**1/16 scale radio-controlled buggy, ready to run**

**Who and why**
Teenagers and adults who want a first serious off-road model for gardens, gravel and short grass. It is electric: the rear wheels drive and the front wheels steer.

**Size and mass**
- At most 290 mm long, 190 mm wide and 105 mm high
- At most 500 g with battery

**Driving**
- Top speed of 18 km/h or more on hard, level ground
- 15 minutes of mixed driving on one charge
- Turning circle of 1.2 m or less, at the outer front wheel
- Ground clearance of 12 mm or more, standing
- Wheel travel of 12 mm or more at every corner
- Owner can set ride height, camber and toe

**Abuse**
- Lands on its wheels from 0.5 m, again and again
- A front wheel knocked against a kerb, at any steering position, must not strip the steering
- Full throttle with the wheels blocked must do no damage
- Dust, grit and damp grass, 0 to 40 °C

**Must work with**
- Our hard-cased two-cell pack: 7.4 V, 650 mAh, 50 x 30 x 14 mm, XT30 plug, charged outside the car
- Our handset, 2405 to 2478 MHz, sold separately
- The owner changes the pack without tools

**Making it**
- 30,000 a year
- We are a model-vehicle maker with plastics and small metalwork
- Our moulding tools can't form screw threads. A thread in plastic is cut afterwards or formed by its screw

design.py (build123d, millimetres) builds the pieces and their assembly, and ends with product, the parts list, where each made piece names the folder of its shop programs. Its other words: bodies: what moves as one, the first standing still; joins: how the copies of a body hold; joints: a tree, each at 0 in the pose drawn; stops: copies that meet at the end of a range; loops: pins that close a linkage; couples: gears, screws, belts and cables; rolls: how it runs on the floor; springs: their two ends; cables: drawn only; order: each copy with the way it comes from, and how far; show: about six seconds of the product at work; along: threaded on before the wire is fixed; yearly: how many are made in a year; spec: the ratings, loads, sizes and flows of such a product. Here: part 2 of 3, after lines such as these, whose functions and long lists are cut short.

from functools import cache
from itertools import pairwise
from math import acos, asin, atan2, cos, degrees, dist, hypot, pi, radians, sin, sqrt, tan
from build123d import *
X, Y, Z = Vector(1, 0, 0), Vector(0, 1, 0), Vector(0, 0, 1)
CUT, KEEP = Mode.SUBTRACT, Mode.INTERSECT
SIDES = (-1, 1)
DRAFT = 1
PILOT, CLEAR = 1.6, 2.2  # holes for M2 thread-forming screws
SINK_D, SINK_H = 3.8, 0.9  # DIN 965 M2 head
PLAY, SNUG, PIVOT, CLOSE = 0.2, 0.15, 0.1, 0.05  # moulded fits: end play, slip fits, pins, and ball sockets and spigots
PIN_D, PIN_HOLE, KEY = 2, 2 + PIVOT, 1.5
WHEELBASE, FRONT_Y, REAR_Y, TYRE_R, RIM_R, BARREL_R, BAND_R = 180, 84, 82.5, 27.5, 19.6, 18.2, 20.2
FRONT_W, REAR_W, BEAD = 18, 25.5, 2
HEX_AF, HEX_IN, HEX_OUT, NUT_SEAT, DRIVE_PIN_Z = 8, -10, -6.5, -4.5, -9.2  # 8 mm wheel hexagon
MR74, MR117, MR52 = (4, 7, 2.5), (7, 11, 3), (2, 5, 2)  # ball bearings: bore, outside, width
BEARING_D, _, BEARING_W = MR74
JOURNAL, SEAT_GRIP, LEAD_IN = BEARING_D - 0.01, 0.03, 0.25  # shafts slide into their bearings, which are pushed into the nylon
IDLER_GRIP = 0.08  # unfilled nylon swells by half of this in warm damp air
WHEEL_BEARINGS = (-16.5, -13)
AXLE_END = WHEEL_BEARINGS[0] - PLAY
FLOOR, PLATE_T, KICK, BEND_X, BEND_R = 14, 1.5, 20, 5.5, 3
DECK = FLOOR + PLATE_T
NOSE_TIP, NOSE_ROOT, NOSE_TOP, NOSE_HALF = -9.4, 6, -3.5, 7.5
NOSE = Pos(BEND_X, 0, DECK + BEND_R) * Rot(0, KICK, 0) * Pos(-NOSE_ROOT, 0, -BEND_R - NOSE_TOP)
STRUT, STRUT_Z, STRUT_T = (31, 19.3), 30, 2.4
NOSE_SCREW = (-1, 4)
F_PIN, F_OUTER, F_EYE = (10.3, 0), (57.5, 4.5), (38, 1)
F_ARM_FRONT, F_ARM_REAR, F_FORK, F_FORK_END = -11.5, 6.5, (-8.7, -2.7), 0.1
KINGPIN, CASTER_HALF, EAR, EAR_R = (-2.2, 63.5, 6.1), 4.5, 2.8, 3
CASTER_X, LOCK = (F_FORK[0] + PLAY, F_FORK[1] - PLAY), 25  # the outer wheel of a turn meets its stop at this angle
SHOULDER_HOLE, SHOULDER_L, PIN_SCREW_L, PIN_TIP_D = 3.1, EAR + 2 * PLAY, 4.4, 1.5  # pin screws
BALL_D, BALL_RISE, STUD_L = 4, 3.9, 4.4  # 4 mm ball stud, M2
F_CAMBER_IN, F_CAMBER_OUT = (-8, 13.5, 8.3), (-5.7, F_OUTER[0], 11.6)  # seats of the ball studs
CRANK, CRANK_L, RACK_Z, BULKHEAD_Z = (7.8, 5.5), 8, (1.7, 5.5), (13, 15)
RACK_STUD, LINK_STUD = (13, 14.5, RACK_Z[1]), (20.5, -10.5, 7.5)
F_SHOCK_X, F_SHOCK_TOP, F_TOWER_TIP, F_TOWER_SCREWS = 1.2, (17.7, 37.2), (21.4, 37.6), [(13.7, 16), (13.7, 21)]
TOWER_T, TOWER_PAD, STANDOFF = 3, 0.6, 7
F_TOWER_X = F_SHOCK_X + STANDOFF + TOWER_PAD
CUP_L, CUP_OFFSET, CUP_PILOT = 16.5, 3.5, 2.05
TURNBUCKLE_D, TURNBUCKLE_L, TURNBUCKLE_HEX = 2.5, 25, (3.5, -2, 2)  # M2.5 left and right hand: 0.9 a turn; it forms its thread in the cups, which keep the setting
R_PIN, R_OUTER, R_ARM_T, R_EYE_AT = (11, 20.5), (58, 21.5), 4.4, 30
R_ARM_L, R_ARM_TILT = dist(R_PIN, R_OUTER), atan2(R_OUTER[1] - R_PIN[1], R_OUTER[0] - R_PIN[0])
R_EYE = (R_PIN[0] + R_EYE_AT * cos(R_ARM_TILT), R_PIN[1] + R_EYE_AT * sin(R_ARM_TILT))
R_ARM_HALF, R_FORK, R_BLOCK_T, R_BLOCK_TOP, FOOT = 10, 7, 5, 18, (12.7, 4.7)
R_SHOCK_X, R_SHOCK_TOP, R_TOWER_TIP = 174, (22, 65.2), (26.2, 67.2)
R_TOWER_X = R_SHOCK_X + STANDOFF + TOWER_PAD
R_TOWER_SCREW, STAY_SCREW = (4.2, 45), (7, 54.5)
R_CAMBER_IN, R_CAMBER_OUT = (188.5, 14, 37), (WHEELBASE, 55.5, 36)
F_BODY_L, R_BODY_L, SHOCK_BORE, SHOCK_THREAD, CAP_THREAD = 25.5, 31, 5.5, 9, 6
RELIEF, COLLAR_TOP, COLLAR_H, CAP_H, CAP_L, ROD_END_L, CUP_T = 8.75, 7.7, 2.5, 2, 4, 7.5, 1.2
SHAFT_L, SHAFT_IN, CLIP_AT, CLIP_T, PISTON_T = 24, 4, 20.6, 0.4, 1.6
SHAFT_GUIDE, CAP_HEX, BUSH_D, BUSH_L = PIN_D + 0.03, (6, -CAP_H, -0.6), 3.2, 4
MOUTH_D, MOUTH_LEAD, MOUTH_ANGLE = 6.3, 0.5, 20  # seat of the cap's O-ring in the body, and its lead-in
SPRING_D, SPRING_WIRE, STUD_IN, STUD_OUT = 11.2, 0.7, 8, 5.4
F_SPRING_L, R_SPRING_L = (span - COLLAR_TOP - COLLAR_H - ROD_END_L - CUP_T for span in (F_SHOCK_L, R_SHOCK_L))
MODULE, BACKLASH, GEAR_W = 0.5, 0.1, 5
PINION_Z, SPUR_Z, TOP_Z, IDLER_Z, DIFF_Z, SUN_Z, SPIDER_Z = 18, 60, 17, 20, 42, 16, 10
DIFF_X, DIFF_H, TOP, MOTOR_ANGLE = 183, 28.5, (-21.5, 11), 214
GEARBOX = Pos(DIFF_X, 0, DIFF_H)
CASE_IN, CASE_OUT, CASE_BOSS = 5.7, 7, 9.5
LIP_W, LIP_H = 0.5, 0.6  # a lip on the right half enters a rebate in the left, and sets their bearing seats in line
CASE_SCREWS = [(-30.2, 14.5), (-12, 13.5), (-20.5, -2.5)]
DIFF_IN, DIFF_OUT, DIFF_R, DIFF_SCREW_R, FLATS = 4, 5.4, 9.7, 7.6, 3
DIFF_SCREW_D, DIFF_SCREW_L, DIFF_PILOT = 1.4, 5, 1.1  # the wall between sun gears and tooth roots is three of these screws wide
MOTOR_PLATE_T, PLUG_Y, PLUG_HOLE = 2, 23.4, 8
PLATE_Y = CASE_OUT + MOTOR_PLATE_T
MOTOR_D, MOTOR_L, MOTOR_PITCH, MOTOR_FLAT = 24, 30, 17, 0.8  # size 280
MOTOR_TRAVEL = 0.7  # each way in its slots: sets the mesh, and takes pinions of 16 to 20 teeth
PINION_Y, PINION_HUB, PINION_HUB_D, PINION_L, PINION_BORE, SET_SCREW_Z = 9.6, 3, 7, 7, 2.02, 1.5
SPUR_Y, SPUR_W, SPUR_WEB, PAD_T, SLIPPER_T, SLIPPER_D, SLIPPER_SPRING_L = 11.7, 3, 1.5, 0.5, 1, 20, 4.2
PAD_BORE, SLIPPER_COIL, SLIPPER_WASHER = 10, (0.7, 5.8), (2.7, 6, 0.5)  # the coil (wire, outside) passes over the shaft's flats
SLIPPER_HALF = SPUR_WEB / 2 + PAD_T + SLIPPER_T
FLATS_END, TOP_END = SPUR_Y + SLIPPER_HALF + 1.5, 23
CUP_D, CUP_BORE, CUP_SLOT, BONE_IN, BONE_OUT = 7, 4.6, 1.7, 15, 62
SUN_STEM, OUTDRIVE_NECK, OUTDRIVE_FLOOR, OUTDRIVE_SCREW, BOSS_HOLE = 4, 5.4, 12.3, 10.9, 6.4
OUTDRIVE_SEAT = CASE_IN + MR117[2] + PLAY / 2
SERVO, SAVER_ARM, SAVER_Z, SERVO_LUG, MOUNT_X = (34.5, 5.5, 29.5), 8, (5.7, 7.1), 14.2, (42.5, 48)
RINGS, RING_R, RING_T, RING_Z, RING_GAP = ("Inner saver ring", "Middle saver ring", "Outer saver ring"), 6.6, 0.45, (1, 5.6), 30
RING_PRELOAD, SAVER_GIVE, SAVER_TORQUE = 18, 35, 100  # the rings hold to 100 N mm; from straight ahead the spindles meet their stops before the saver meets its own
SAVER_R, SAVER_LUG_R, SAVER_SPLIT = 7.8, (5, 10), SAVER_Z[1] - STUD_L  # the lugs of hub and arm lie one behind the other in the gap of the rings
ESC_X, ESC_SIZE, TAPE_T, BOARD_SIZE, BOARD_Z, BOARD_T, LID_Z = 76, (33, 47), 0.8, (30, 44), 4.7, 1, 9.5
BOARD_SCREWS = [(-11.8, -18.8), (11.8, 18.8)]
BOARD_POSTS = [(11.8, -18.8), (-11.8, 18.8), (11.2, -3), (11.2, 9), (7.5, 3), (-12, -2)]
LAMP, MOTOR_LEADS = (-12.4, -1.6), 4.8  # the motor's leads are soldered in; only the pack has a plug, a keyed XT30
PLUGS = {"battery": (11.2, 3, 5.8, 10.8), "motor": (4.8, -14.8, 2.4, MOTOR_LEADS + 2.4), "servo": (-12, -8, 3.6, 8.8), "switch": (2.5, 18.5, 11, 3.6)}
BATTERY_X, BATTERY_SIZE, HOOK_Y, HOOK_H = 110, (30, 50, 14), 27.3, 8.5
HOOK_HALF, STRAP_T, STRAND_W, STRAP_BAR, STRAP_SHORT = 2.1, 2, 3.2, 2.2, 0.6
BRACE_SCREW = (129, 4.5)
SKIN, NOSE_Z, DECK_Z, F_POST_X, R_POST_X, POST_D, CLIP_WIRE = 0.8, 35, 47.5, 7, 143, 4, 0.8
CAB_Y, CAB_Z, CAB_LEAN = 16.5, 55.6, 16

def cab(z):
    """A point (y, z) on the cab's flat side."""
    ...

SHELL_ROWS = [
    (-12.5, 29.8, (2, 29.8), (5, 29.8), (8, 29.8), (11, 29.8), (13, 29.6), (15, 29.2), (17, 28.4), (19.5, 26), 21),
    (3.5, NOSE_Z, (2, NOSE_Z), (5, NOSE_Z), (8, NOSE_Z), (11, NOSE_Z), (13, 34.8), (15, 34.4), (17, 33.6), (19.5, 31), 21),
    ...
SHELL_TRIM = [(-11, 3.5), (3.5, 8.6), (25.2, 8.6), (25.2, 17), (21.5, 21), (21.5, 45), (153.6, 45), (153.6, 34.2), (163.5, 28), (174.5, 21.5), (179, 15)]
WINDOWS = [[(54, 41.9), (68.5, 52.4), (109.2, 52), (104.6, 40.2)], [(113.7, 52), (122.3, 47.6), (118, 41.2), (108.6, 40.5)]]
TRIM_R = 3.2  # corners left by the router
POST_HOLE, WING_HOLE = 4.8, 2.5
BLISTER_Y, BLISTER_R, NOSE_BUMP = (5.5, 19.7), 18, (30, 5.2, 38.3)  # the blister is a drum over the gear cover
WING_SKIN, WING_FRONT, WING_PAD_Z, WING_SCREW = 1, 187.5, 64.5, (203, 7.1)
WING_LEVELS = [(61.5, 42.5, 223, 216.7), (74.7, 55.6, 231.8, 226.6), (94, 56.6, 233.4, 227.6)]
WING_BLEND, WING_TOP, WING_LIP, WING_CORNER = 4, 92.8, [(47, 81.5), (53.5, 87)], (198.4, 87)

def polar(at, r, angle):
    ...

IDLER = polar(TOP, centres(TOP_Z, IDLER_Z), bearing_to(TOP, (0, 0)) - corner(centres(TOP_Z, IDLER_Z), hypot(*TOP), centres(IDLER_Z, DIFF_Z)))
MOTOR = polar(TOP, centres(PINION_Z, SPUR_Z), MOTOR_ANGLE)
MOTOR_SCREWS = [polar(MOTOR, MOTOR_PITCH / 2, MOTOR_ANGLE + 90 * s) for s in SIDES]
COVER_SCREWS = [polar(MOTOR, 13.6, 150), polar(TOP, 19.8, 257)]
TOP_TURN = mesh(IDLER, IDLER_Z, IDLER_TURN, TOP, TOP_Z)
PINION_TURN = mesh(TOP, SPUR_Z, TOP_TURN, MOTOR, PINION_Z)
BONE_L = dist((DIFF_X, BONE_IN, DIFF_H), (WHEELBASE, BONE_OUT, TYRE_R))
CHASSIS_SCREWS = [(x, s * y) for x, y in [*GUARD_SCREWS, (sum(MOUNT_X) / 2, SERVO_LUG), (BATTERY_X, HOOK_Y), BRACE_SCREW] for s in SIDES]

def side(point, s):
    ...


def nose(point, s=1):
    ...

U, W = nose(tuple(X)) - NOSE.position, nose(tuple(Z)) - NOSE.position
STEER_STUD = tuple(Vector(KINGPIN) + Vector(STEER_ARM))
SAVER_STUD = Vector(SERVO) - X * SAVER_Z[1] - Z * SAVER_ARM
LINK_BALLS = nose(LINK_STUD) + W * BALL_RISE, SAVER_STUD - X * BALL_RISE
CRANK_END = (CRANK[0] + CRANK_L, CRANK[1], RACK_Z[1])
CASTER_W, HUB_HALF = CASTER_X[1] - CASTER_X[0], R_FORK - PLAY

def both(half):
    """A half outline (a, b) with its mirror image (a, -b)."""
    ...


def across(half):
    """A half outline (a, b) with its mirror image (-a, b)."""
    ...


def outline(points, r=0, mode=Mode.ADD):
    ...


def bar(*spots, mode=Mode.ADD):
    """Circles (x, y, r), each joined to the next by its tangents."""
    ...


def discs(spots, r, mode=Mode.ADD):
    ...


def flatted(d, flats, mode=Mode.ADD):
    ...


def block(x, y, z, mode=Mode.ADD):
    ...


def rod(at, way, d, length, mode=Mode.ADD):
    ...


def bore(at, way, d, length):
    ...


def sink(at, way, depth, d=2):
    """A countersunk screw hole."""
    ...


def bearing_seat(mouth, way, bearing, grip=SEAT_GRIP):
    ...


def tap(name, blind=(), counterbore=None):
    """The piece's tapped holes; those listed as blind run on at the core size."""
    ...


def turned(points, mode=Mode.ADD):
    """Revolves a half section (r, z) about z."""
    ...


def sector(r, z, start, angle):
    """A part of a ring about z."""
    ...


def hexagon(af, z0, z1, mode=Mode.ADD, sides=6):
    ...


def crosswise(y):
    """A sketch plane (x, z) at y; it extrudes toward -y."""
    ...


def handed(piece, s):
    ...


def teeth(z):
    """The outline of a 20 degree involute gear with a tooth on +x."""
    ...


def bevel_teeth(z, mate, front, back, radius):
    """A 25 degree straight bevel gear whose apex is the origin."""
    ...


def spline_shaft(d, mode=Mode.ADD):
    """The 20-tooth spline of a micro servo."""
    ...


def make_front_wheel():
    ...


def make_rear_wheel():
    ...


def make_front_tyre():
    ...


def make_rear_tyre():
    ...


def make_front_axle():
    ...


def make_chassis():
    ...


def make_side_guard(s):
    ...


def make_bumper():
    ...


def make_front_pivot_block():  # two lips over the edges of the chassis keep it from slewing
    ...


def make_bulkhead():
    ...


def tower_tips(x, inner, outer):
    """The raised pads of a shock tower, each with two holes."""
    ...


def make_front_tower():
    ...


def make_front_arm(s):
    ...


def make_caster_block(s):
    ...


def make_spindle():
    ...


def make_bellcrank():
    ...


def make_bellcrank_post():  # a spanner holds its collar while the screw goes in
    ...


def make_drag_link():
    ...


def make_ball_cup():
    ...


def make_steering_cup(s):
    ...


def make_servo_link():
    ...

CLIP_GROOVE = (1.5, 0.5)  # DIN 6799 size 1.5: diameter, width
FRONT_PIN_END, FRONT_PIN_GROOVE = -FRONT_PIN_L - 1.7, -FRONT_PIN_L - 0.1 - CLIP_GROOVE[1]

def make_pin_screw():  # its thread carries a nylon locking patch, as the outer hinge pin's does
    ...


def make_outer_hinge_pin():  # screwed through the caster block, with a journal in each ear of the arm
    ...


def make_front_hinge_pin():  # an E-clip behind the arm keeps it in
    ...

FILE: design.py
def make_rear_tower():
    x, y, z = R_CAMBER_IN
    with BuildPart() as p:
        with BuildSketch(Plane.YZ):
            outline(across([(0, 61.3), (25, 70), (26, 64.5), (20, 62), (15.5, 52), (17, z - STUD_L), (9.8, z - STUD_L), (9.8, 38), (7.4, 42.4), (0, 42.4)]), 1)
            for s in SIDES:
                bar((s * R_SHOCK_TOP[0], R_SHOCK_TOP[1], 3), (s * R_TOWER_TIP[0], R_TOWER_TIP[1], 3))
                outline([(s * 16.4, 63.7), (s * 12.6, 54.5), (s * 4.6, 59.3)], 0.8, CUT)
                outline([(s * 13.2, 51.5), (s * 14.2, 40), (s * 8.6, 46), (s * 8.6, 51.5)], 0.8, CUT)
            discs(across([R_TOWER_SCREW, STAY_SCREW]), CLEAR / 2, CUT)
        extrude(amount=TOWER_T)
        tower_tips(0, R_SHOCK_TOP, R_TOWER_TIP)
        for s in SIDES:
            with BuildSketch(Plane.XY.offset(z)):
                bar((2.4, s * y, 2.4), (x - R_TOWER_X, s * y, 2.3))
            extrude(amount=-STUD_L)
            bore((x - R_TOWER_X, s * y, z), -Z, PILOT, STUD_L)
    return p.part


# ---- Shocks
def shock_body(name, length):
    with BuildPart() as p:
        turned([(0, -2.8), (2.8, -2.8), (4.1, -3.4), (4.7, -4.4), (4.7, 0.2 - COLLAR_TOP), (4.1, 0.2 - COLLAR_TOP), (4.1, -RELIEF), (SHOCK_THREAD / 2, -RELIEF), (SHOCK_THREAD / 2, 4 - length), (0, 4 - length)])
        hexagon(7.7, -length, 4 - length, sides=8)
        with BuildSketch(Plane.YZ):
            bar((0, 0, 2.6), (0, -3.6, 3.9))
            Circle(1.25 + PLAY / 2, mode=CUT)
        extrude(amount=1.5, both=True)
        bore((0, 0, -5.5), -Z, SHOCK_BORE, length)
        bore((0, 0, -length), Z, MOUTH_D, 1.1)
        add(up(-length) * Solid.make_cone(MOUTH_D / 2 + MOUTH_LEAD * tan(radians(MOUTH_ANGLE)), MOUTH_D / 2, MOUTH_LEAD), mode=CUT)
        tap(name)
    return p.part


def make_front_shock_body():
    return shock_body("Front shock body", F_BODY_L)


def make_rear_shock_body():
    return shock_body("Rear shock body", R_BODY_L)


def make_shock_collar():
    with BuildPart() as p:
        with BuildSketch():
            Circle(5.8)
            with PolarLocations(6.1, 24):
                Circle(0.5, mode=CUT)
        extrude(amount=COLLAR_H)
        tap("Shock collar")
    return p.part


SEAL_D, SEAL_Z, COVER_Z, COVER_T = 3.75, 1.4, 2.7, 0.5  # gland of the 2 x 1 O-ring: a light squeeze, so that the shaft slides freely
BEAD_D, BEAD_W = SEAL_D + 0.3, 0.8  # the cover snaps into a groove above the O-ring


def make_shock_cap():
    with BuildPart() as p:
        turned([(0, CAP_HEX[2]), (3.6, CAP_HEX[2]), (3.6, 0), (2.5, 0), (2.5, 1.3), (CAP_THREAD / 2, 1.3), (CAP_THREAD / 2, CAP_L), (SEAL_D / 2, CAP_L), (SEAL_D / 2, SEAL_Z), (0, SEAL_Z)])
        hexagon(*CAP_HEX)
        bore((0, 0, -CAP_H), Z, SHAFT_GUIDE, CAP_H + SEAL_Z)
        bore((0, 0, COVER_Z), Z, BEAD_D, BEAD_W)
    return p.part


def tube(bore_d, d, length):
    with BuildPart() as p:
        rod((0, 0, 0), Z, d, length)
        bore((0, 0, 0), Z, bore_d, length)
    return p.part


def make_seal_cover():
    with BuildPart() as p:
        bead = [(d / 2, COVER_Z + z) for d, z in [(SEAL_D - 0.1, 0), (BEAD_D, 0.5), (BEAD_D, BEAD_W - 0.05), (SEAL_D, BEAD_W - 0.05)]]
        turned([(PIN_HOLE / 2, COVER_Z), *bead, (SEAL_D / 2, CAP_L), (2.5, CAP_L), (2.5, CAP_L + COVER_T), (PIN_HOLE / 2, CAP_L + COVER_T)])
    return p.part


CLIP_GROOVES = (CLIP_AT, CLIP_AT + CLIP_T + PISTON_T + 0.1)
SEAL_LEAD, SHAFT_TIP_D, GROOVE_BREAK = 30, 1.5, 0.1  # the piston end and the edges of the grooves pass the O-ring on lead-ins of this angle


def make_shock_shaft():
    with BuildPart() as p:
        (d, w), slope = CLIP_GROOVE, tan(radians(SEAL_LEAD))
        lip, ramp, tip = 1 - GROOVE_BREAK, GROOVE_BREAK / slope, (PIN_D - SHAFT_TIP_D) / 2 / slope
        grooves = [(r, z - 0.05 + h) for z in CLIP_GROOVES for r, h in [(1, -ramp), (lip, 0), (d / 2, 0), (d / 2, w), (lip, w), (1, w + ramp)]]
        turned([(0, 0), (0.8, 0), (1, 0.2), *grooves, (1, SHAFT_L - tip), (SHAFT_TIP_D / 2, SHAFT_L), (0, SHAFT_L)])
    return p.part


PISTON_FLAT = SHOCK_BORE / 2 - 0.55  # the oil passes here, and the gate's vestige stays clear of the bore


def make_piston():
    with BuildPart() as p:
        with BuildSketch():
            Circle(SHOCK_BORE / 2 - 0.08)
            Circle(PIN_HOLE / 2, mode=CUT)
            split(bisect_by=Plane.YZ.offset(PISTON_FLAT), keep=Keep.BOTTOM)
        extrude(amount=PISTON_T)
    return p.part


def make_spring_cup():  # its slot lets it onto the shaft after the rod end
    with BuildPart() as p:
        turned([(PIN_HOLE / 2, 0), (1.9, 0), (1.9, -0.8), (3, -0.8), (4.2, 0), (5.6, 0.3), (5.6, CUP_T), (4.7, CUP_T), (4.6, CUP_T + 1.2), (3.8, CUP_T + 1.2), (3.7, CUP_T), (PIN_HOLE / 2, CUP_T)])
        block((-6, 0), (-PIN_HOLE / 2, PIN_HOLE / 2), (-1, 3), CUT)
    return p.part


def make_eye_bush():
    return tube(PIN_HOLE, BUSH_D, BUSH_L)


def make_rod_end():
    with BuildPart() as p:
        rod((-1.8, 0, 0), X, 5.6, 3.6)
        rod((0, 0, 1), Z, 3.5, ROD_END_L - 1)
        bore((-1.8, 0, 0), X, BUSH_D + PIVOT, 3.6)
        tap("Rod end", blind=[0])
    return p.part


def spring(wire, d, length):
    return tube(d - 2 * wire, d, length)


def make_front_spring():
    return spring(SPRING_WIRE, SPRING_D, F_SPRING_L)


def make_rear_spring():
    return spring(SPRING_WIRE, SPRING_D, R_SPRING_L)


STANDOFF_SECTION = [(0, -STUD_OUT), (1, -STUD_OUT), (1, -1.1), (1.25, -1.1), (1.25, 1.7), (1.7, 1.7), (1.7, STANDOFF), (1.25, STANDOFF), (1.25, STANDOFF + STUD_IN), (0, STANDOFF + STUD_IN)]
STANDOFF_HEX = (4.5, STANDOFF - 2.5, STANDOFF)


def make_standoff():
    with BuildPart() as p:
        turned(STANDOFF_SECTION)
        hexagon(*STANDOFF_HEX)
    return p.part


# ---- Drive
def make_gear_case(s):
    rooms = [(0, 0, 11.4), (*IDLER, 6), (*TOP, 5.2)]
    ear, *bosses = CASE_SCREWS
    with BuildPart() as p:
        with BuildSketch(crosswise(0)):
            for x, z, r in rooms:
                discs([(x, z)], r + 1.3)
            for at, to in zip(bosses, (TOP, IDLER)):
                bar((*at, 2.2), (*to, 2.2))
        extrude(amount=-CASE_OUT)
        with BuildSketch(crosswise(3.1)):
            bar((*ear, 2.2), (*TOP, 2.2))
        extrude(amount=3.1 - CASE_OUT)
        for e in SIDES:
            block((e * (FOOT[0] - 3), e * (FOOT[0] + 2.1)), (2.5, CASE_OUT), (R_BLOCK_TOP - DIFF_H, -3))
        block((R_TOWER_X - DIFF_X - 5.5, R_TOWER_X - DIFF_X), (2, CASE_OUT), (10, R_TOWER_SCREW[1] - DIFF_H + 2.1))
        rod((0, 0, 0), Y, MR117[1] + 2.6, CASE_BOSS)
        for x, z, r in rooms:
            if s > 0:
                rod((x, 0, z), -Y, 2 * (r + LIP_W) - CLOSE, LIP_H)
            else:
                bore((x, 0, z), Y, 2 * (r + LIP_W), LIP_H + PLAY)
        with BuildSketch(crosswise(-LIP_H)):
            for x, z, r in rooms:
                discs([(x, z)], r)
        extrude(amount=-CASE_IN - LIP_H, mode=CUT)
        rod((TOP[0], 2.9, TOP[1]), Y, 11, CASE_IN - 2.8)
        rod((IDLER[0], GEAR_W / 2 + 0.6, IDLER[1]), Y, 4.6, 2.7)
        rod((IDLER[0], GEAR_W / 2 + PLAY / 2, IDLER[1]), Y, 3.2, 1)
        bore((IDLER[0], 0, IDLER[1]), Y, PIN_D + 0.05, 6.1)
        bearing_seat((TOP[0], 2.9, TOP[1]), Y, (*MR74[:2], CASE_IN - 2.9))
        bore((TOP[0], 0, TOP[1]), Y, 5.8, CASE_OUT)
        bearing_seat((0, CASE_IN, 0), Y, MR117)
        bore((0, 0, 0), Y, MR117[1] - 1.4, CASE_BOSS)
        for x, z in CASE_SCREWS:
            bore((x, 0, z), Y, CLEAR if s > 0 else PILOT, CASE_OUT)
        for e in SIDES:
            bore((e * FOOT[0], FOOT[1], R_BLOCK_TOP - DIFF_H), Z, PILOT, 4.8)
        bore((R_TOWER_X - DIFF_X, R_TOWER_SCREW[0], R_TOWER_SCREW[1] - DIFF_H), -X, PILOT, 5.5)
    return handed(p.part, s)


MOTOR_SLOTS = [(MOTOR, BOSS_HOLE), *[(at, CLEAR) for at in MOTOR_SCREWS]]


def motor_slot(at, width):
    bar(*[(*polar(at, s * MOTOR_TRAVEL, MOTOR_ANGLE), width / 2) for s in SIDES], mode=CUT)


def make_motor_plate():
    with BuildPart() as p:
        with BuildSketch():
            bar((*MOTOR, 7.5), (*TOP, 16.9))
            discs([MOTOR], MOTOR_D / 2 + 0.3)
            for at, to in zip(COVER_SCREWS, (MOTOR, TOP)):
                bar((*at, 3), (*to, 9))
            discs([TOP], BOSS_HOLE / 2, CUT)
            for at, width in MOTOR_SLOTS:
                motor_slot(at, width)
        extrude(amount=MOTOR_PLATE_T)
        for at in CASE_SCREWS:
            sink((*at, 0), Z, MOTOR_PLATE_T)
        tap("Motor plate")
    return p.part


def make_gear_cover():
    depth = PINION_Y + PINION_L + 0.4 - PLATE_Y
    rooms = [([(*MOTOR, 6.6), (*TOP, 16)], depth), ([(*at, 2.8) for at in MOTOR_SCREWS], 1.8)]
    with BuildPart() as p:
        for spots, deep in rooms:
            with BuildSketch():
                bar(*[(x, y, r + 0.9) for x, y, r in spots])
            extrude(amount=-deep - 1.1, taper=DRAFT)
        with BuildSketch():
            for at, to in zip(COVER_SCREWS, (MOTOR, TOP)):
                bar((*at, 2.3), (*to, 2.3))
            discs(COVER_SCREWS, CLEAR / 2, CUT)
        extrude(amount=-2)
        rod((*TOP, -depth), -Z, PLUG_HOLE + 2, PLUG_Y - PLATE_Y - depth)
        for spots, deep in rooms:
            with BuildSketch():
                bar(*spots)
            extrude(amount=-deep, taper=DRAFT, mode=CUT)
        bore((*TOP, 0), -Z, PLUG_HOLE, PLUG_Y - PLATE_Y)
    return p.part


def make_cover_plug():
    with BuildPart() as p:
        r = PLUG_HOLE / 2
        turned([(0, 1), (r + 0.3, 1), (r + 0.8, 0.5), (r + 0.8, 0), (r + 0.2, 0), (r + 0.2, -1.2), (r - 0.1, -1.8), (r - 0.7, -1.8), (r - 0.7, 0), (0, 0)])
    return p.part


def make_pinion():
    with BuildPart() as p:
        rod((0, 0, 0), Z, PINION_HUB_D, PINION_HUB)
        with BuildSketch(Plane.XY.offset(PINION_HUB)):
            teeth(PINION_Z)
        extrude(amount=PINION_L - PINION_HUB)
        bore((0, 0, 0), Z, PINION_BORE, PINION_L)
        tap("Pinion")
        bore((0, 0, SET_SCREW_Z), X, 2, 1)
    return p.part

def make_spur():
    with BuildPart() as p:
        with BuildSketch():
            teeth(SPUR_Z)
            Circle((BEARING_D + CLOSE) / 2, mode=CUT)
        extrude(amount=SPUR_W / 2, both=True)
        for s in SIDES:
            bore((0, 0, s * SPUR_WEB / 2), Z * s, SLIPPER_D + 0.4, SPUR_W)
    return p.part


def make_slipper_pad():
    return tube(PAD_BORE, SLIPPER_D, PAD_T)


def make_slipper_plate():
    with BuildPart() as p:
        with BuildSketch():
            Circle(SLIPPER_D / 2)
            flatted(BEARING_D + 0.1, FLATS + 0.1, CUT)
        extrude(amount=SLIPPER_T)
    return p.part


def make_slipper_spring():
    return spring(*SLIPPER_COIL, SLIPPER_SPRING_L)


TOP_SHOULDER = CASE_IN - BEARING_W - PLAY / 2
TOP_SHAFT = [(0, -CASE_IN), (JOURNAL / 2, -CASE_IN), (JOURNAL / 2, -TOP_SHOULDER), (2.5, -TOP_SHOULDER), (2.5, TOP_SHOULDER), (JOURNAL / 2, TOP_SHOULDER), (JOURNAL / 2, FLATS_END),
             (1.25, FLATS_END), (1.25, TOP_END), (0, TOP_END)]


def make_top_shaft():
    with BuildPart() as p:
        turned(TOP_SHAFT)
        with BuildSketch():
            teeth(TOP_Z)
        extrude(amount=GEAR_W / 2, both=True)
        for s in SIDES:
            block((-3, 3), (s * FLATS / 2, s * 3), (SPUR_Y - SLIPPER_HALF, FLATS_END), CUT)
    return p.part


def make_idler():
    with BuildPart() as p:
        with BuildSketch():
            teeth(IDLER_Z)
            Circle(MR52[1] / 2 - 0.4, mode=CUT)
        extrude(amount=GEAR_W / 2, both=True)
        for s in SIDES:
            bearing_seat(Z * s * GEAR_W / 2, Z * -s, MR52, IDLER_GRIP)
    return p.part


DIFF_SCREWS = [(0, s * DIFF_SCREW_R) for s in SIDES]


def diff_boss(s):
    """Runs in an MR117 bearing of the gear case, and guides a sun gear's stem."""
    rod(Z * s * DIFF_OUT, Z * s, MR117[0] + 1.4, CASE_IN - PLAY / 2 - DIFF_OUT)
    rod(Z * s * DIFF_OUT, Z * s, MR117[0] - CLOSE, CASE_IN + MR117[2] - DIFF_OUT)
    bore((0, 0, 0), Z * s, SUN_STEM + PIVOT, OUTDRIVE_SEAT)


def make_diff_gear():
    with BuildPart() as p:
        rod((0, 0, -DIFF_IN), Z, 2 * DIFF_R, DIFF_IN + DIFF_OUT)
        with BuildSketch():
            teeth(DIFF_Z)
        extrude(amount=GEAR_W / 2, both=True)
        with BuildSketch(Plane.XY.offset(DIFF_IN)):
            RectangleRounded(11, 11, 2)
            discs(DIFF_SCREWS, DIFF_PILOT / 2)
        extrude(amount=-2 * DIFF_IN, mode=CUT)
        block((-7.2, 7.2), (-0.8, 0.8), (-DIFF_IN, 0.8), CUT)
        diff_boss(1)
    return p.part


def make_diff_cover():
    with BuildPart() as p:
        rod((0, 0, -DIFF_OUT), Z, 2 * DIFF_R + 2, DIFF_OUT - DIFF_IN + 1)
        bore((0, 0, -DIFF_IN), Z, 2 * DIFF_R + CLOSE, 1)
        diff_boss(-1)
        for s in SIDES:
            block((s * 5.6, s * 7.1), (-0.7, 0.7), (-DIFF_IN, -0.8))
        for at in DIFF_SCREWS:
            sink((*at, -DIFF_OUT), Z, 2, DIFF_SCREW_D)
    return p.part


def make_sun_gear():
    with BuildPart() as p:
        bevel_teeth(SUN_Z, SPIDER_Z, 2.2, DIFF_IN - 0.1, 5.2)
        rod((0, 0, 3), Z, SUN_STEM, OUTDRIVE_FLOOR - 3)
        for s in SIDES:
            block((-3, 3), (s * FLATS / 2, s * 3), (OUTDRIVE_SEAT, OUTDRIVE_FLOOR), CUT)
    return p.part


def make_spider_gear():
    with BuildPart() as p:
        bevel_teeth(SPIDER_Z, SUN_Z, 3.3, 5.4, 3.3)
        bore((0, 0, 0), Z, 1.5 + SNUG, 6)
    return p.part


def make_outdrive():
    with BuildPart() as p:
        turned([(0, OUTDRIVE_SEAT), (OUTDRIVE_NECK / 2, OUTDRIVE_SEAT), (OUTDRIVE_NECK / 2, 9.5), (CUP_D / 2, 9.5), (CUP_D / 2, 18.5), (CUP_BORE / 2, 18.5), (CUP_BORE / 2, OUTDRIVE_FLOOR), (0, OUTDRIVE_FLOOR)])
        block((-4, 4), (-CUP_SLOT / 2, CUP_SLOT / 2), (OUTDRIVE_FLOOR, 19), CUT)
        with BuildSketch():
            flatted(SUN_STEM + SNUG, FLATS + SNUG)
        extrude(amount=OUTDRIVE_FLOOR, mode=CUT)
        tap("Outdrive")
    return p.part


def make_dogbone():
    with BuildPart() as p:
        rod((0, 0, 0), Z, 2.3, BONE_L)
        with Locations((0, 0, 0), (0, 0, BONE_L)):
            Sphere(CUP_BORE / 2 - 0.1)
            rod((-3.4, 0, 0), X, 1.5, 6.8)
    return p.part


def make_brace():
    mx, mz = DIFF_X + MOTOR[0], DIFF_H + MOTOR[1]
    ear, (x, y) = (DIFF_X + CASE_SCREWS[0][0], DIFF_H + CASE_SCREWS[0][1]), BRACE_SCREW
    with BuildPart() as p:
        with BuildSketch(Plane.XZ):
            outline([(x - 2.3, DECK), (x - 1.5, 33), (135, 43.5), (140, 45.3), (ear[0], 45.3), (ear[0], 38), (mx, mz), (x + 3.3, 24), (x + 3.3, DECK)])
            motor_slot((mx, mz), MOTOR_D + 1)
            discs([ear], 2.3)
        extrude(amount=2, both=True)
        rod((ear[0], -3, ear[1]), Y, 4.6, 6)
        bore((ear[0], -3, ear[1]), Y, CLEAR, 6)
        block((x - 2.3, x + 2.3), (-7, 7), (DECK, DECK + 6))
        rod((R_POST_X, 0, 43), Z, 5.8, DECK_Z - SKIN - 43)
        rod((R_POST_X, 0, 43), Z, POST_D, DECK_Z + 1.8 - 43)
        with Locations((R_POST_X, 0, DECK_Z + 1.8)):
            Sphere(POST_D / 2)
        bore((R_POST_X - 3, 0, DECK_Z + CLIP_WIRE / 2 + 0.1), X, 1, 6)
        for s in SIDES:
            bore((x, s * y, DECK), Z, PILOT, 6)
    return p.part


# ---- Servo saver and electrics
def make_servo_mount():
    with BuildPart() as p:
        block(MOUNT_X, (-2.4, 2.4), (DECK, SERVO[2] + 3))
        block((MOUNT_X[0] + 1.3, MOUNT_X[1] - 1.3), (-3, 3), (DECK + 7, SERVO[2] - 2.5), CUT)
        bore((sum(MOUNT_X) / 2, 0, DECK), Z, PILOT, 5.5)
        bore((MOUNT_X[0], 0, SERVO[2]), X, PILOT, 5.5)
    return p.part


def make_saver_hub():
    top, floor, drum, notch = SAVER_Z[1] + SNUG, SAVER_SPLIT - PLAY, RING_R - RING_T / 2 - SNUG, RING_GAP + 2 * SAVER_GIVE
    with BuildPart() as p:
        turned([(CLEAR / 2, 0.2), (SAVER_R, 0.2), (SAVER_R, 0.9), (drum, 0.9), (drum, floor), (3.6, floor), (3.4, 4.4), (2.7, 4.4), (2.7, top), (CLEAR / 2, top)])
        sector((SAVER_LUG_R[0], drum), (floor, SAVER_Z[0]), notch / 2, 360 - notch)
        sector(SAVER_LUG_R, (0.2, floor), -RING_GAP / 2, RING_GAP)
        with BuildSketch():
            spline_shaft(3.95)
        extrude(amount=3.2, mode=CUT)
    return p.part


def make_saver_ring(k):
    """Three nested C-springs pinch the lugs of hub and arm between their ends."""
    with BuildPart() as p:
        sector([RING_R + (k + s / 2) * RING_T for s in SIDES], RING_Z, RING_GAP / 2, 360 - RING_GAP)
    return p.part


def make_saver_arm():
    with BuildPart() as p:
        with BuildSketch(Plane.XY.offset(SAVER_Z[0])):
            bar((0, 0, SAVER_R), (SAVER_ARM, 0, 3.2))
            Circle(2.7 + PIVOT / 2, mode=CUT)
        extrude(amount=SAVER_Z[1] - SAVER_Z[0])
        sector(SAVER_LUG_R, (SAVER_SPLIT, SAVER_Z[0]), -RING_GAP / 2, RING_GAP)  # the lug is also the boss of the ball stud
        bore((SAVER_ARM, 0, SAVER_Z[1]), -Z, PILOT, STUD_L)
    return p.part


def make_saver_cap():
    return tube(CLEAR, 7.4, 0.9)


def make_esc_case():
    with BuildPart() as p:
        with BuildSketch():
            RectangleRounded(ESC_SIZE[0] - 0.3, ESC_SIZE[1] - 0.3, 2.3)
        extrude(amount=LID_Z, taper=-DRAFT)
        with BuildSketch(Plane.XY.offset(1.2)):
            RectangleRounded(BOARD_SIZE[0] + 0.3, BOARD_SIZE[1] + 0.3, 1.1)
        extrude(amount=LID_Z, taper=-DRAFT, mode=CUT)
        for x, y in BOARD_SCREWS:
            add(Pos(x, y, 1) * Solid.make_cone(2.15, 2.1, BOARD_Z - 1))
            bore((x, y, 0), Z, PILOT, BOARD_Z)
        for at in BOARD_POSTS:
            add(Pos(*at, 1) * Solid.make_cone(1.15, 1.1, BOARD_Z - 1))
    return p.part


def make_board():
    with BuildPart() as p:
        with BuildSketch():
            RectangleRounded(*BOARD_SIZE, 1)
            discs(BOARD_SCREWS, CLEAR / 2, CUT)
        extrude(amount=BOARD_T)
    return p.part


def make_esc_lid():
    drop = LID_Z - BOARD_Z - BOARD_T
    with BuildPart() as p:
        with BuildSketch():
            RectangleRounded(*ESC_SIZE, 2.4)
            for x, y, w, h in PLUGS.values():
                with Locations((x, y)):
                    RectangleRounded(w, h, 0.4, mode=CUT)
            discs([LAMP], 0.8, CUT)
        extrude(amount=1.2)
        for at in BOARD_SCREWS:
            add(Pos(*at, -drop) * Solid.make_cone(2.1, 2.2, drop))
            sink((*at, 1.2), -Z, drop + 1.2)
    return p.part


def make_strap_hook():
    barb = HOOK_HALF + STRAP_BAR + 0.1
    with BuildPart() as p:
        with BuildSketch(Plane.YZ):
            outline([(-HOOK_HALF, 0), (HOOK_HALF, 0), (HOOK_HALF, HOOK_H), (barb, HOOK_H), (barb, HOOK_H - 0.9), (barb + 1.1, HOOK_H - 0.9), (barb + 1.1, HOOK_H + 1.8), (-HOOK_HALF, HOOK_H + 1.8)], 0.3)
        extrude(amount=2.4, both=True)
        bore((0, 0, 0), Z, PILOT, HOOK_H + 2)
    return p.part


def make_strap():  # drawn as moulded: it stretches 2 mm over the pack and round the hooks, and has a pull tab at each end
    y, top = BATTERY_SIZE[1] / 2 - STRAP_SHORT, BATTERY_SIZE[2] - STRAP_SHORT
    end = HOOK_Y + HOOK_HALF - STRAP_SHORT
    out, low = end + STRAP_BAR, HOOK_H - STRAP_BAR
    under = [(y, top), (end, HOOK_H), (end, low), (out, low), (out + 5.2, low + 4)]
    over = [(out + 5.2, low + 5.4), (out + 0.6, HOOK_H + 0.4), (y + 0.7, top + STRAP_T)]
    with BuildPart() as p:
        with BuildSketch(Plane.YZ):
            outline(across(under + over))
        extrude(amount=2.6 + STRAND_W, both=True)
        with BuildSketch(Plane.YZ):
            outline(across([(end, 0), (end, HOOK_H), (out, HOOK_H), (out, 0), (out + 2.5, 0), (out + 2.5, 20)]))
        extrude(amount=2.6, both=True, mode=CUT)
    return p.part


# ---- Shell and wing
def shell_section(row, inset):
    x, spine, *creases, hem = row
    points = [Vector(x, y, z) for y, z in [(hem + 0.3, DECK - 4), *creases[::-1], (0, spine)]]
    points += [side(tuple(q), -1) for q in points[-2::-1]]
    ways = [(b - a).normalized() for a, b in pairwise(points)]
    normals = [X.cross(w) for w in [ways[0], *ways, ways[-1]]]
    points = [q + (a + b) * (inset / (1 + a.dot(b))) for q, (a, b) in zip(points, pairwise(normals))]
    del points[len(points) // 2]
    ways = [(b - a).normalized() * min(0.6, (b - a).length / 3) for a, b in pairwise(points)]
    blends = [(q - a, q, q + b) for q, (a, b) in zip(points[1:], pairwise(ways))]
    ends = [points[0], *[q for a, _, b in blends for q in (a, b)], points[-1]]
    return Wire([*[Edge.make_line(a, b) for a, b in zip(ends[::2], ends[1::2])], *[Edge.make_bezier(*b) for b in blends], Edge.make_line(points[-1], points[0])])


@cache
def shell_form(inset):
    """The solid shape of the shell, inset from its outside."""
    body = Solid.make_loft([shell_section(row, inset) for row in SHELL_ROWS], ruled=True)
    with BuildPart() as blister:
        rod((DIFF_X + TOP[0], 0, DIFF_H + TOP[1]), Y, 2 * (BLISTER_R - inset), 30)
        with BuildSketch(Plane.YZ):
            outline([(y + e * (inset - lean), z) for y, e in zip(BLISTER_Y, (1, -1)) for lean, z in [(0, 58), (2, 20)][::e]])
        extrude(amount=200, mode=KEEP)
        fillet(blister.edges().filter_by(GeomType.LINE, reverse=True), 1.7 - inset)
    inward = Vector(0, -cos(radians(CAB_LEAN)), -sin(radians(CAB_LEAN)))
    panes = [Face(Wire.make_polygon([Vector(x, *cab(z)) + inward * (inset - 0.05) for x, z in window[::-1]])) for window in WINDOWS]
    recesses = [Solid.extrude_taper(pane.fillet_2d(1.3, pane.vertices()), inward * 0.55, 60) for pane in panes]
    return body - recesses - [recess.mirror(Plane.XZ) for recess in recesses] + blister.part + Pos(NOSE_BUMP) * Solid.make_sphere(4.8 - inset)


def make_shell():
    with BuildPart() as p:
        add(shell_form(0))
        with BuildSketch(Plane.XY.offset(DECK)):
            outline(both(SHELL_TRIM), TRIM_R)
            discs([(F_POST_X, 0), (R_POST_X, 0)], POST_HOLE / 2, CUT)
        extrude(amount=50, mode=KEEP)
        add(shell_form(SKIN), mode=CUT)
    return p.part


@cache
def wing_form(inset):
    """The solid shape that the wing encloses, inset from its underside."""
    levels = []
    for k, (z, half, rear, middle) in enumerate(WING_LEVELS):
        half, rear, middle, z = half - inset, rear - inset, middle - inset, z + inset * (1, 0.4, 1)[k]
        front, back = [[(x, s * half, z) for s in SIDES] for x in (WING_FRONT - 4 - inset, rear)]
        levels.append(Wire([*Wire.make_polygon([back[0], *front, back[1]], close=False).edges(), Edge.make_three_point_arc(back[1], (middle, 0, z), back[0])]))
    with BuildPart() as p:
        add(Solid.make_loft(levels, ruled=True))
        fillet([e for e in p.edges() if e.center().X > WING_FRONT and e.center().Z < WING_TOP], WING_BLEND - inset)
        pad = WING_PAD_Z - WING_SKIN + inset
        with BuildSketch(Plane.YZ.offset(WING_FRONT - 6)):
            outline(across([(10.7 + inset / 3, pad), (18 + inset / 3, pad - 2.7)]))
        ridge = extrude(amount=50, mode=Mode.PRIVATE)
        with BuildSketch(Plane.XY.offset(pad + 0.5)):
            outline(both([(WING_FRONT - 9, 11 - inset), (202.4 - inset, 0)]), 1.8)
        add(ridge - extrude(amount=-1.8, taper=40, mode=Mode.PRIVATE), mode=CUT)
    return p.part


def make_wing():
    (y0, z0), (y1, z1) = WING_LIP
    with BuildPart() as p:
        add(wing_form(0))
        with BuildSketch(Plane.XZ):
            outline([(WING_FRONT, 50), (WING_FRONT, WING_CORNER[1]), (WING_CORNER[0], WING_TOP), (240, WING_TOP), (240, 50)])
        extrude(amount=60, both=True, mode=KEEP)
        with BuildSketch(Plane.YZ.offset(220)):
            outline(across([(y0, z0), (y1, z1), (y1, 95)]))
        extrude(amount=20, mode=CUT)
        add(wing_form(WING_SKIN), mode=CUT)
        for at in both([WING_SCREW]):
            bore((*at, 55), Z, WING_HOLE, 12)
    return p.part


def make_wing_stay():
    back, top, foot, head = R_TOWER_X + TOWER_T, WING_PAD_Z - WING_SKIN, R_TOWER_SCREW[1] - 2.3, STAY_SCREW[1] + 2.4
    x, y = WING_SCREW
    with BuildPart() as p:
        with BuildSketch(Plane.XZ):
            outline([(back, foot), (back + 1.95, foot), (back + 2.1, head), (back, head)])
        extrude(amount=9.5, both=True)
        for s in SIDES:
            with BuildSketch(crosswise(s * y)):
                outline([(back + 1, 49.4), (x, 58.7), (x, top - 1), (x - 5, top - 1), (back + 1, head)])
            extrude(amount=1, both=True)
            with BuildSketch(Plane.XY.offset(top)):
                bar((x - 3, s * y, 3), (x + 4, s * y, 3))
            extrude(amount=-1.5)
            rod((x, s * y, top), -Z, 4.4, 6.2)
            rod((back, s * STAY_SCREW[0], STAY_SCREW[1]), X, 4.4, 6.5)
            bore((x, s * y, top), -Z, PILOT, 7)
            bore((back, s * STAY_SCREW[0], STAY_SCREW[1]), X, PILOT, 5.7)
            bore((back, s * R_TOWER_SCREW[0], R_TOWER_SCREW[1]), X, CLEAR, 3)
    return p.part


WASHER_H = 2.2


def make_wing_washer():
    with BuildPart() as dome:
        turned([(0, 0), (5.2, 0), (5.2, 0.6), (4.2, 1.6), (2.7, WASHER_H), (0, WASHER_H)])
        sink((0, 0, WASHER_H), -Z, WASHER_H)
    with BuildPart() as p:
        block((-2, 2), (-3, 3), (0, 1.2))
        with Locations(*both([(0, WING_SCREW[1])])):
            add(dome.part)
    return p.part


CLIP_START = (6.4, 0)
CLIP_PATH = [(11.8, 105, 1.6), (0, 105, 1.6), (1.8, -65, 1.2), (0, 72, 2.5), (0, -55, 1.2), (3.5, 0, 0)]  # feed, bend, radius


def make_body_clip():
    at, heading = CLIP_START, 180
    with BuildPart() as p:
        with BuildLine() as wire:
            for feed, bend, radius in CLIP_PATH:
                if feed:
                    at = tuple(Line(at, polar(at, feed, heading)) @ 1)[:2]
                if bend:
                    at = tuple(JernArc(at, polar((0, 0), 1, heading), radius, bend) @ 1)[:2]
                    heading += bend
        with BuildSketch(Plane(CLIP_START, z_dir=X)):
            Circle(CLIP_WIRE / 2)
        sweep(path=wire.wire())
    return p.part


# ---- Bought parts
def button_screw(length, d=2):
    k = d / 2
    with BuildPart() as p:
        turned([(0, -length), (k - 0.2, -length), (k, 0.2 - length), (k, 0), (1.85 * k, 0), (1.85 * k, 0.3), (1.5 * k, 0.8 * k), (k, 1.1 * k), (0, 1.1 * k)])
        hexagon(KEY, 0.3, 2, CUT)
    return p.part


def countersunk_screw(length, d=2, key=KEY):
    k = d / 2
    with BuildPart() as p:
        turned([(0, -length), (k - 0.2, -length), (k, 0.2 - length), (k, -k * SINK_H), (k * SINK_D / 2, 0), (0, 0)])
        hexagon(key, -0.8, 0, CUT)
    return p.part


def lock_nut(d, af, hexagon_h, height):
    with BuildPart() as p:
        hexagon(af, 0, hexagon_h)
        turned([(0, hexagon_h), (0.47 * af, hexagon_h), (0.4 * af, height), (0, height)])
        bore((0, 0, 0), Z, d, height)
    return p.part


def dowel(d, length):
    return Solid.make_cylinder(d / 2, length)


def set_screw(length):
    with BuildPart() as p:
        turned([(0, -length), (0.75, -length), (1, 0.25 - length), (1, 0), (0, 0)])
        hexagon(0.9, -0.8, 0, CUT)
    return p.part


def bearing_ring(bearing, outer):
    (d, outside, width), groove = bearing, 0.45
    r, track = bearing[outer] / 2, (d + outside) / 4 + 0.05 * outer
    with BuildPart() as p:
        turned([(r, 0), (track, 0), (track, width / 2 - groove), (track + 0.35, width / 2), (track, width / 2 + groove), (track, width), (r, width)])
    return p.part


def ball_stud():
    top = BALL_RISE + 1.6
    with BuildPart() as p:
        turned([(0, -STUD_L), (0.8, -STUD_L), (1, 0.2 - STUD_L), (1, 0), (2, 0), (2, 0.6), (1.1, 1.3), (1.1, BALL_RISE), (0, BALL_RISE)])
        with Locations((0, 0, BALL_RISE)):
            Sphere(BALL_D / 2)
        split(bisect_by=Plane.XY.offset(top), keep=Keep.BOTTOM)
        hexagon(KEY, BALL_RISE + 0.2, top, CUT)
    return p.part

def turnbuckle():
    """A groove in the hexagon marks the left-hand end."""
    with BuildPart() as p:
        Cylinder(TURNBUCKLE_D / 2, TURNBUCKLE_L)
        hexagon(*TURNBUCKLE_HEX)
        add(up(-1.4) * tube(3.3, 5, 0.4), mode=CUT)
    return p.part


def e_clip():
    with BuildPart() as p:
        add(tube(1.5, 4, CLIP_T))
        block((0, 3), (-0.62, 0.62), (0, 1), CUT)
    return p.part


def motor():
    with BuildPart() as p:
        turned([(1.05, 1.4), (3.1, 1.4), (3.1, 0), (11.2, 0), (MOTOR_D / 2, -0.8), (MOTOR_D / 2, 2 - MOTOR_L), (11, 2 - MOTOR_L), (11, -MOTOR_L), (0, -MOTOR_L), (0, -6), (1.05, -6)])
        for s in SIDES:
            bore((0, s * MOTOR_PITCH / 2, 0), -Z, 2, 3.5)
            block((s * 8, s * 8.4), (-1, 1), (-MOTOR_L - 2, -MOTOR_L))
    return p.part


def motor_shaft():
    with BuildPart() as p:
        rod((0, 0, -5.9), Z, 2, 15.4)
        block((MOTOR_FLAT, 2), (-1, 1), (1.6, 10), CUT)
    return p.part


def servo():
    x, y, z = SERVO
    with BuildPart() as p:
        block((x + 3.5, x + 23.5), (-11.6, 11.6), (z - 6, z + 6))
        block((MOUNT_X[0] - 2, MOUNT_X[0]), (-16.4, 16.4), (z - 5.5, z + 5.5))
        rod(SERVO, X, 11.6, 4)
        bore(SERVO, X, 4.1, 4)
        for s in SIDES:
            bore((MOUNT_X[0], s * SERVO_LUG, z), -X, CLEAR, 2)
    return p.part


def servo_shaft():
    with BuildPart() as p:
        rod((0, 0, 0), -Z, 4, 3.9)
        with BuildSketch():
            spline_shaft(3.9)
        extrude(amount=3.2)
        bore((0, 0, 3.2), -Z, 2, 5)
    return p.part


def battery():
    with BuildPart() as p:
        Box(*BATTERY_SIZE, align=(Align.CENTER, Align.CENTER, Align.MIN))
        fillet(p.edges(), 0.8)
    return p.part


# ---- Places
def at(point, z, x=None):
    return Location(Plane(point, z_dir=z, x_dir=x))


def along(a, b, up):
    """At a, with x toward b and z as near to up as may be."""
    x = (b - a).normalized()
    return at(a, up - x * up.dot(x), x)


def shaft(spot, y, turn=0, s=1):
    """On a gearbox shaft, z pointing to side s."""
    return at((DIFF_X + spot[0], y, DIFF_H + spot[1]), Y * s, (cos(radians(turn)), 0, sin(radians(turn))))


def up(z):
    return Pos(0, 0, z)


def tie_rod(s):
    """The inner cup's place; the rod runs along its x, behind the outer ball."""
    a, b = nose(RACK_STUD, s) + W * BALL_RISE, nose(STEER_STUD, s) + W * BALL_RISE
    inner = along(a, b, W) * Rot(0, 0, -s * degrees(asin(CUP_OFFSET / (b - a).length)))
    return inner, sqrt((b - a).length ** 2 - CUP_OFFSET ** 2), s * CUP_OFFSET


def camber_link(a, b, rise):
    return along(a + rise * BALL_RISE, b + rise * BALL_RISE, rise), (b - a).length, 0


STUDS = [*[(nose(q, s), W) for q in (F_CAMBER_IN, F_CAMBER_OUT) for s in SIDES], *[(side(q, s), Z) for q in (R_CAMBER_IN, R_CAMBER_OUT) for s in SIDES],
         *[(nose(q, s), W) for q in (RACK_STUD, STEER_STUD) for s in SIDES], (nose(LINK_STUD), W), (SAVER_STUD, -X)]
LINKS = [*[camber_link(STUDS[k][0], STUDS[k + 2][0], STUDS[k][1]) for k in (0, 1, 4, 5)], *[tie_rod(s) for s in SIDES]]
OUTER_CUPS = [place * Pos(length, offset) * Rot(0, 0, 180) for place, length, offset in LINKS]
WHEELS = [*[at(nose((KINGPIN[0], FRONT_Y, KINGPIN[2]), s), Y * s, U) for s in SIDES], *[at((WHEELBASE, s * REAR_Y, TYRE_R), Y * s, X) for s in SIDES]]
SHOCK_ENDS = [*[(nose((F_SHOCK_X, *F_SHOCK_TOP), s), nose((F_SHOCK_X, *F_EYE), s), U) for s in SIDES], *[(side((R_SHOCK_X, *R_SHOCK_TOP), s), side((R_SHOCK_X, *R_EYE), s), X) for s in SIDES]]
SHOCKS = [at(top, top - eye, way) for top, eye, way in SHOCK_ENDS]
EYES = [at(eye, top - eye, way) for top, eye, way in SHOCK_ENDS]
CAPS = [place * up(-length) for place, length in zip(SHOCKS, (F_BODY_L, F_BODY_L, R_BODY_L, R_BODY_L))]
SHAFTS = [place * up(ROD_END_L - SHAFT_IN) for place in EYES]
STANDOFFS = [at(top, way) for top, _, way in SHOCK_ENDS]
SPINDLES = [at(nose(KINGPIN, s), W * s, U) for s in SIDES]
REAR_ARMS = [Pos(WHEELBASE, s * R_PIN[0], R_PIN[1]) * Rot(90 - s * (90 - degrees(R_ARM_TILT)), 0, 0) for s in SIDES]
BONE_ENDS = [(Vector(DIFF_X, s * BONE_IN, DIFF_H), Vector(WHEELBASE, s * BONE_OUT, TYRE_R)) for s in SIDES]
BEARINGS = [*[place * up(z) for z in WHEEL_BEARINGS for place in WHEELS], *[shaft(TOP, s * CASE_IN, 0, -s) for s in SIDES]]
DIFF_BEARINGS, IDLER_BEARINGS = [shaft((0, 0), s * CASE_IN, 0, s) for s in SIDES], [shaft(IDLER, s * GEAR_W / 2, 0, -s) for s in SIDES]
FRONT_PINS = [at(nose((F_ARM_FRONT, *F_PIN), s), -U, -W) for s in SIDES]
DIFF, SPUR, PINION = shaft((0, 0), 0), shaft(TOP, SPUR_Y, TOP_TURN), shaft(MOTOR, PINION_Y + PINION_L, PINION_TURN, -1)
PLATE = GEARBOX * Location(crosswise(PLATE_Y))
SERVO_LINK = along(*LINK_BALLS, Z)
SAVER, ESC = at(SERVO, -X, -Z), Pos(ESC_X, 0, DECK + TAPE_T)
PIN_SCREWS = [*[at(nose(KINGPIN, s) + W * e * (CASTER_HALF + SHOULDER_L), W * e) for e in SIDES for s in SIDES],
              *[at(side((WHEELBASE + e * (HUB_HALF + SHOULDER_L), *R_OUTER), s), X * e) for e in SIDES for s in SIDES],
              *[at(nose(CRANK_END, s) + W * SHOULDER_L, W) for s in SIDES]]

if __name__ == "__main__":
    button, sunk = cache(button_screw), cache(countersunk_screw)
    stud, cup, link_rod, pin_screw, hinge_pin, standoff = ball_stud(), make_ball_cup(), turnbuckle(), make_pin_screw(), make_front_hinge_pin(), make_standoff()
    front_tyre, rear_tyre, front_wheel, rear_wheel = make_front_tyre(), make_rear_tyre(), make_front_wheel(), make_rear_wheel()
    ring, m2_nut, m25_nut = cache(bearing_ring), lock_nut(2, 4, 1.6, 2.2), lock_nut(2.5, 5, 2, 2.75)
    assembly = Compound(children=[
        make_chassis(),  # Chassis-1
        make_side_guard(-1),  # Left side guard-1
        make_side_guard(1),  # Right side guard-1
        *[at((x, y, FLOOR), -Z) * sunk(6) for x, y in CHASSIS_SCREWS],  # Chassis screw
        NOSE * make_bumper(),  # Bumper-1
        NOSE * make_front_pivot_block(),  # Front pivot block-1
        NOSE * make_bulkhead(),  # Bulkhead-1
        *[at(nose((*NOSE_SCREW, NOSE_TOP - PLATE_T - 1.5), s), -W) * sunk(16) for s in SIDES],  # Nose screw
        *[Pos(*spot, STRUT_Z + STRUT_T) * button(8) for spot in both([STRUT])],  # Strut screw
        NOSE * Pos(F_TOWER_X, 0) * make_front_tower(),  # Front tower-1
        *[at(nose((F_TOWER_X, *spot)), -U) * button(7) for spot in across(F_TOWER_SCREWS)],  # Front tower screw
        NOSE * make_front_arm(-1),  # Left front arm-1
        NOSE * make_front_arm(1),  # Right front arm-1
        *[place * hinge_pin for place in FRONT_PINS],  # Front hinge pin
        *[place * up(FRONT_PIN_GROOVE + 0.05) * e_clip() for place in FRONT_PINS],  # Hinge clip
        NOSE * make_caster_block(-1),  # Left caster block-1
        NOSE * make_caster_block(1),  # Right caster block-1
        *[at(nose((CASTER_X[0] - SHOULDER_L, *F_OUTER), s), -U) * make_outer_hinge_pin() for s in SIDES],  # Outer hinge pin
        *[place * make_spindle() for place in SPINDLES],  # Spindle
        *[place * pin_screw for place in PIN_SCREWS],  # Pin screw
        *[place * ring(MR74, True) for place in BEARINGS],  # Bearing outer ring
        *[place * ring(MR74, False) for place in BEARINGS],  # Bearing inner ring
        *[place * make_front_axle() for place in WHEELS[:2]],  # Front axle
        *[place * up(AXLE_END) * Rot(180, 0, 0) * button(4, 2.5) for place in WHEELS[:2]],  # Axle screw
        *[place * front_wheel for place in WHEELS[:2]],  # Front wheel
        *[place * up(-FRONT_W / 2) * front_tyre for place in WHEELS[:2]],  # Front tyre
        *[place * rear_wheel for place in WHEELS[2:]],  # Rear wheel
        *[place * up(-REAR_W / 2) * rear_tyre for place in WHEELS[2:]],  # Rear tyre
        *[place * up(NUT_SEAT) * lock_nut(3, 5.5, 2.4, 4) for place in WHEELS],  # Wheel nut
        *[at(seat, way) * stud for seat, way in STUDS],  # Ball stud
        *[place * cup for place in [link[0] for link in LINKS] + OUTER_CUPS[:4]],  # Ball cup
        OUTER_CUPS[4] * make_steering_cup(-1),  # Left steering cup-1
        OUTER_CUPS[5] * make_steering_cup(1),  # Right steering cup-1
        *[place * Pos(length / 2, 0) * Rot(0, 90, 0) * link_rod for place, length, _ in LINKS],  # Turnbuckle
        *[at(nose((*CRANK, RACK_Z[1] + 0.2), s), W, U) * make_bellcrank() for s in SIDES],  # Bellcrank
        *[at(nose((*CRANK, RACK_Z[1]), s), W) * make_bellcrank_post() for s in SIDES],  # Bellcrank post
        *[at(nose((*CRANK, BULKHEAD_Z[1]), s), W) * sunk(8) for s in SIDES],  # Post screw
        NOSE * make_drag_link(),  # Drag link-1
        SERVO_LINK * make_servo_link(),  # Servo link-1
        servo(),  # Servo-1
        SAVER * servo_shaft(),  # Servo shaft-1
        SAVER * make_saver_hub(),  # Saver hub-1
        SAVER * make_saver_ring(0),  # Inner saver ring-1
        SAVER * make_saver_ring(1),  # Middle saver ring-1
        SAVER * make_saver_ring(2),  # Outer saver ring-1
        SAVER * make_saver_arm(),  # Saver arm-1
        SAVER * up(SAVER_Z[1] + SNUG) * make_saver_cap(),  # Saver cap-1
        SAVER * up(SAVER_Z[1] + SNUG + 0.9) * button(8),  # Saver screw-1
        *[Pos(0, s * SERVO_LUG) * make_servo_mount() for s in SIDES],  # Servo mount
        *[at((MOUNT_X[0] - 2, s * SERVO_LUG, SERVO[2]), -X) * button(6) for s in SIDES],  # Servo screw
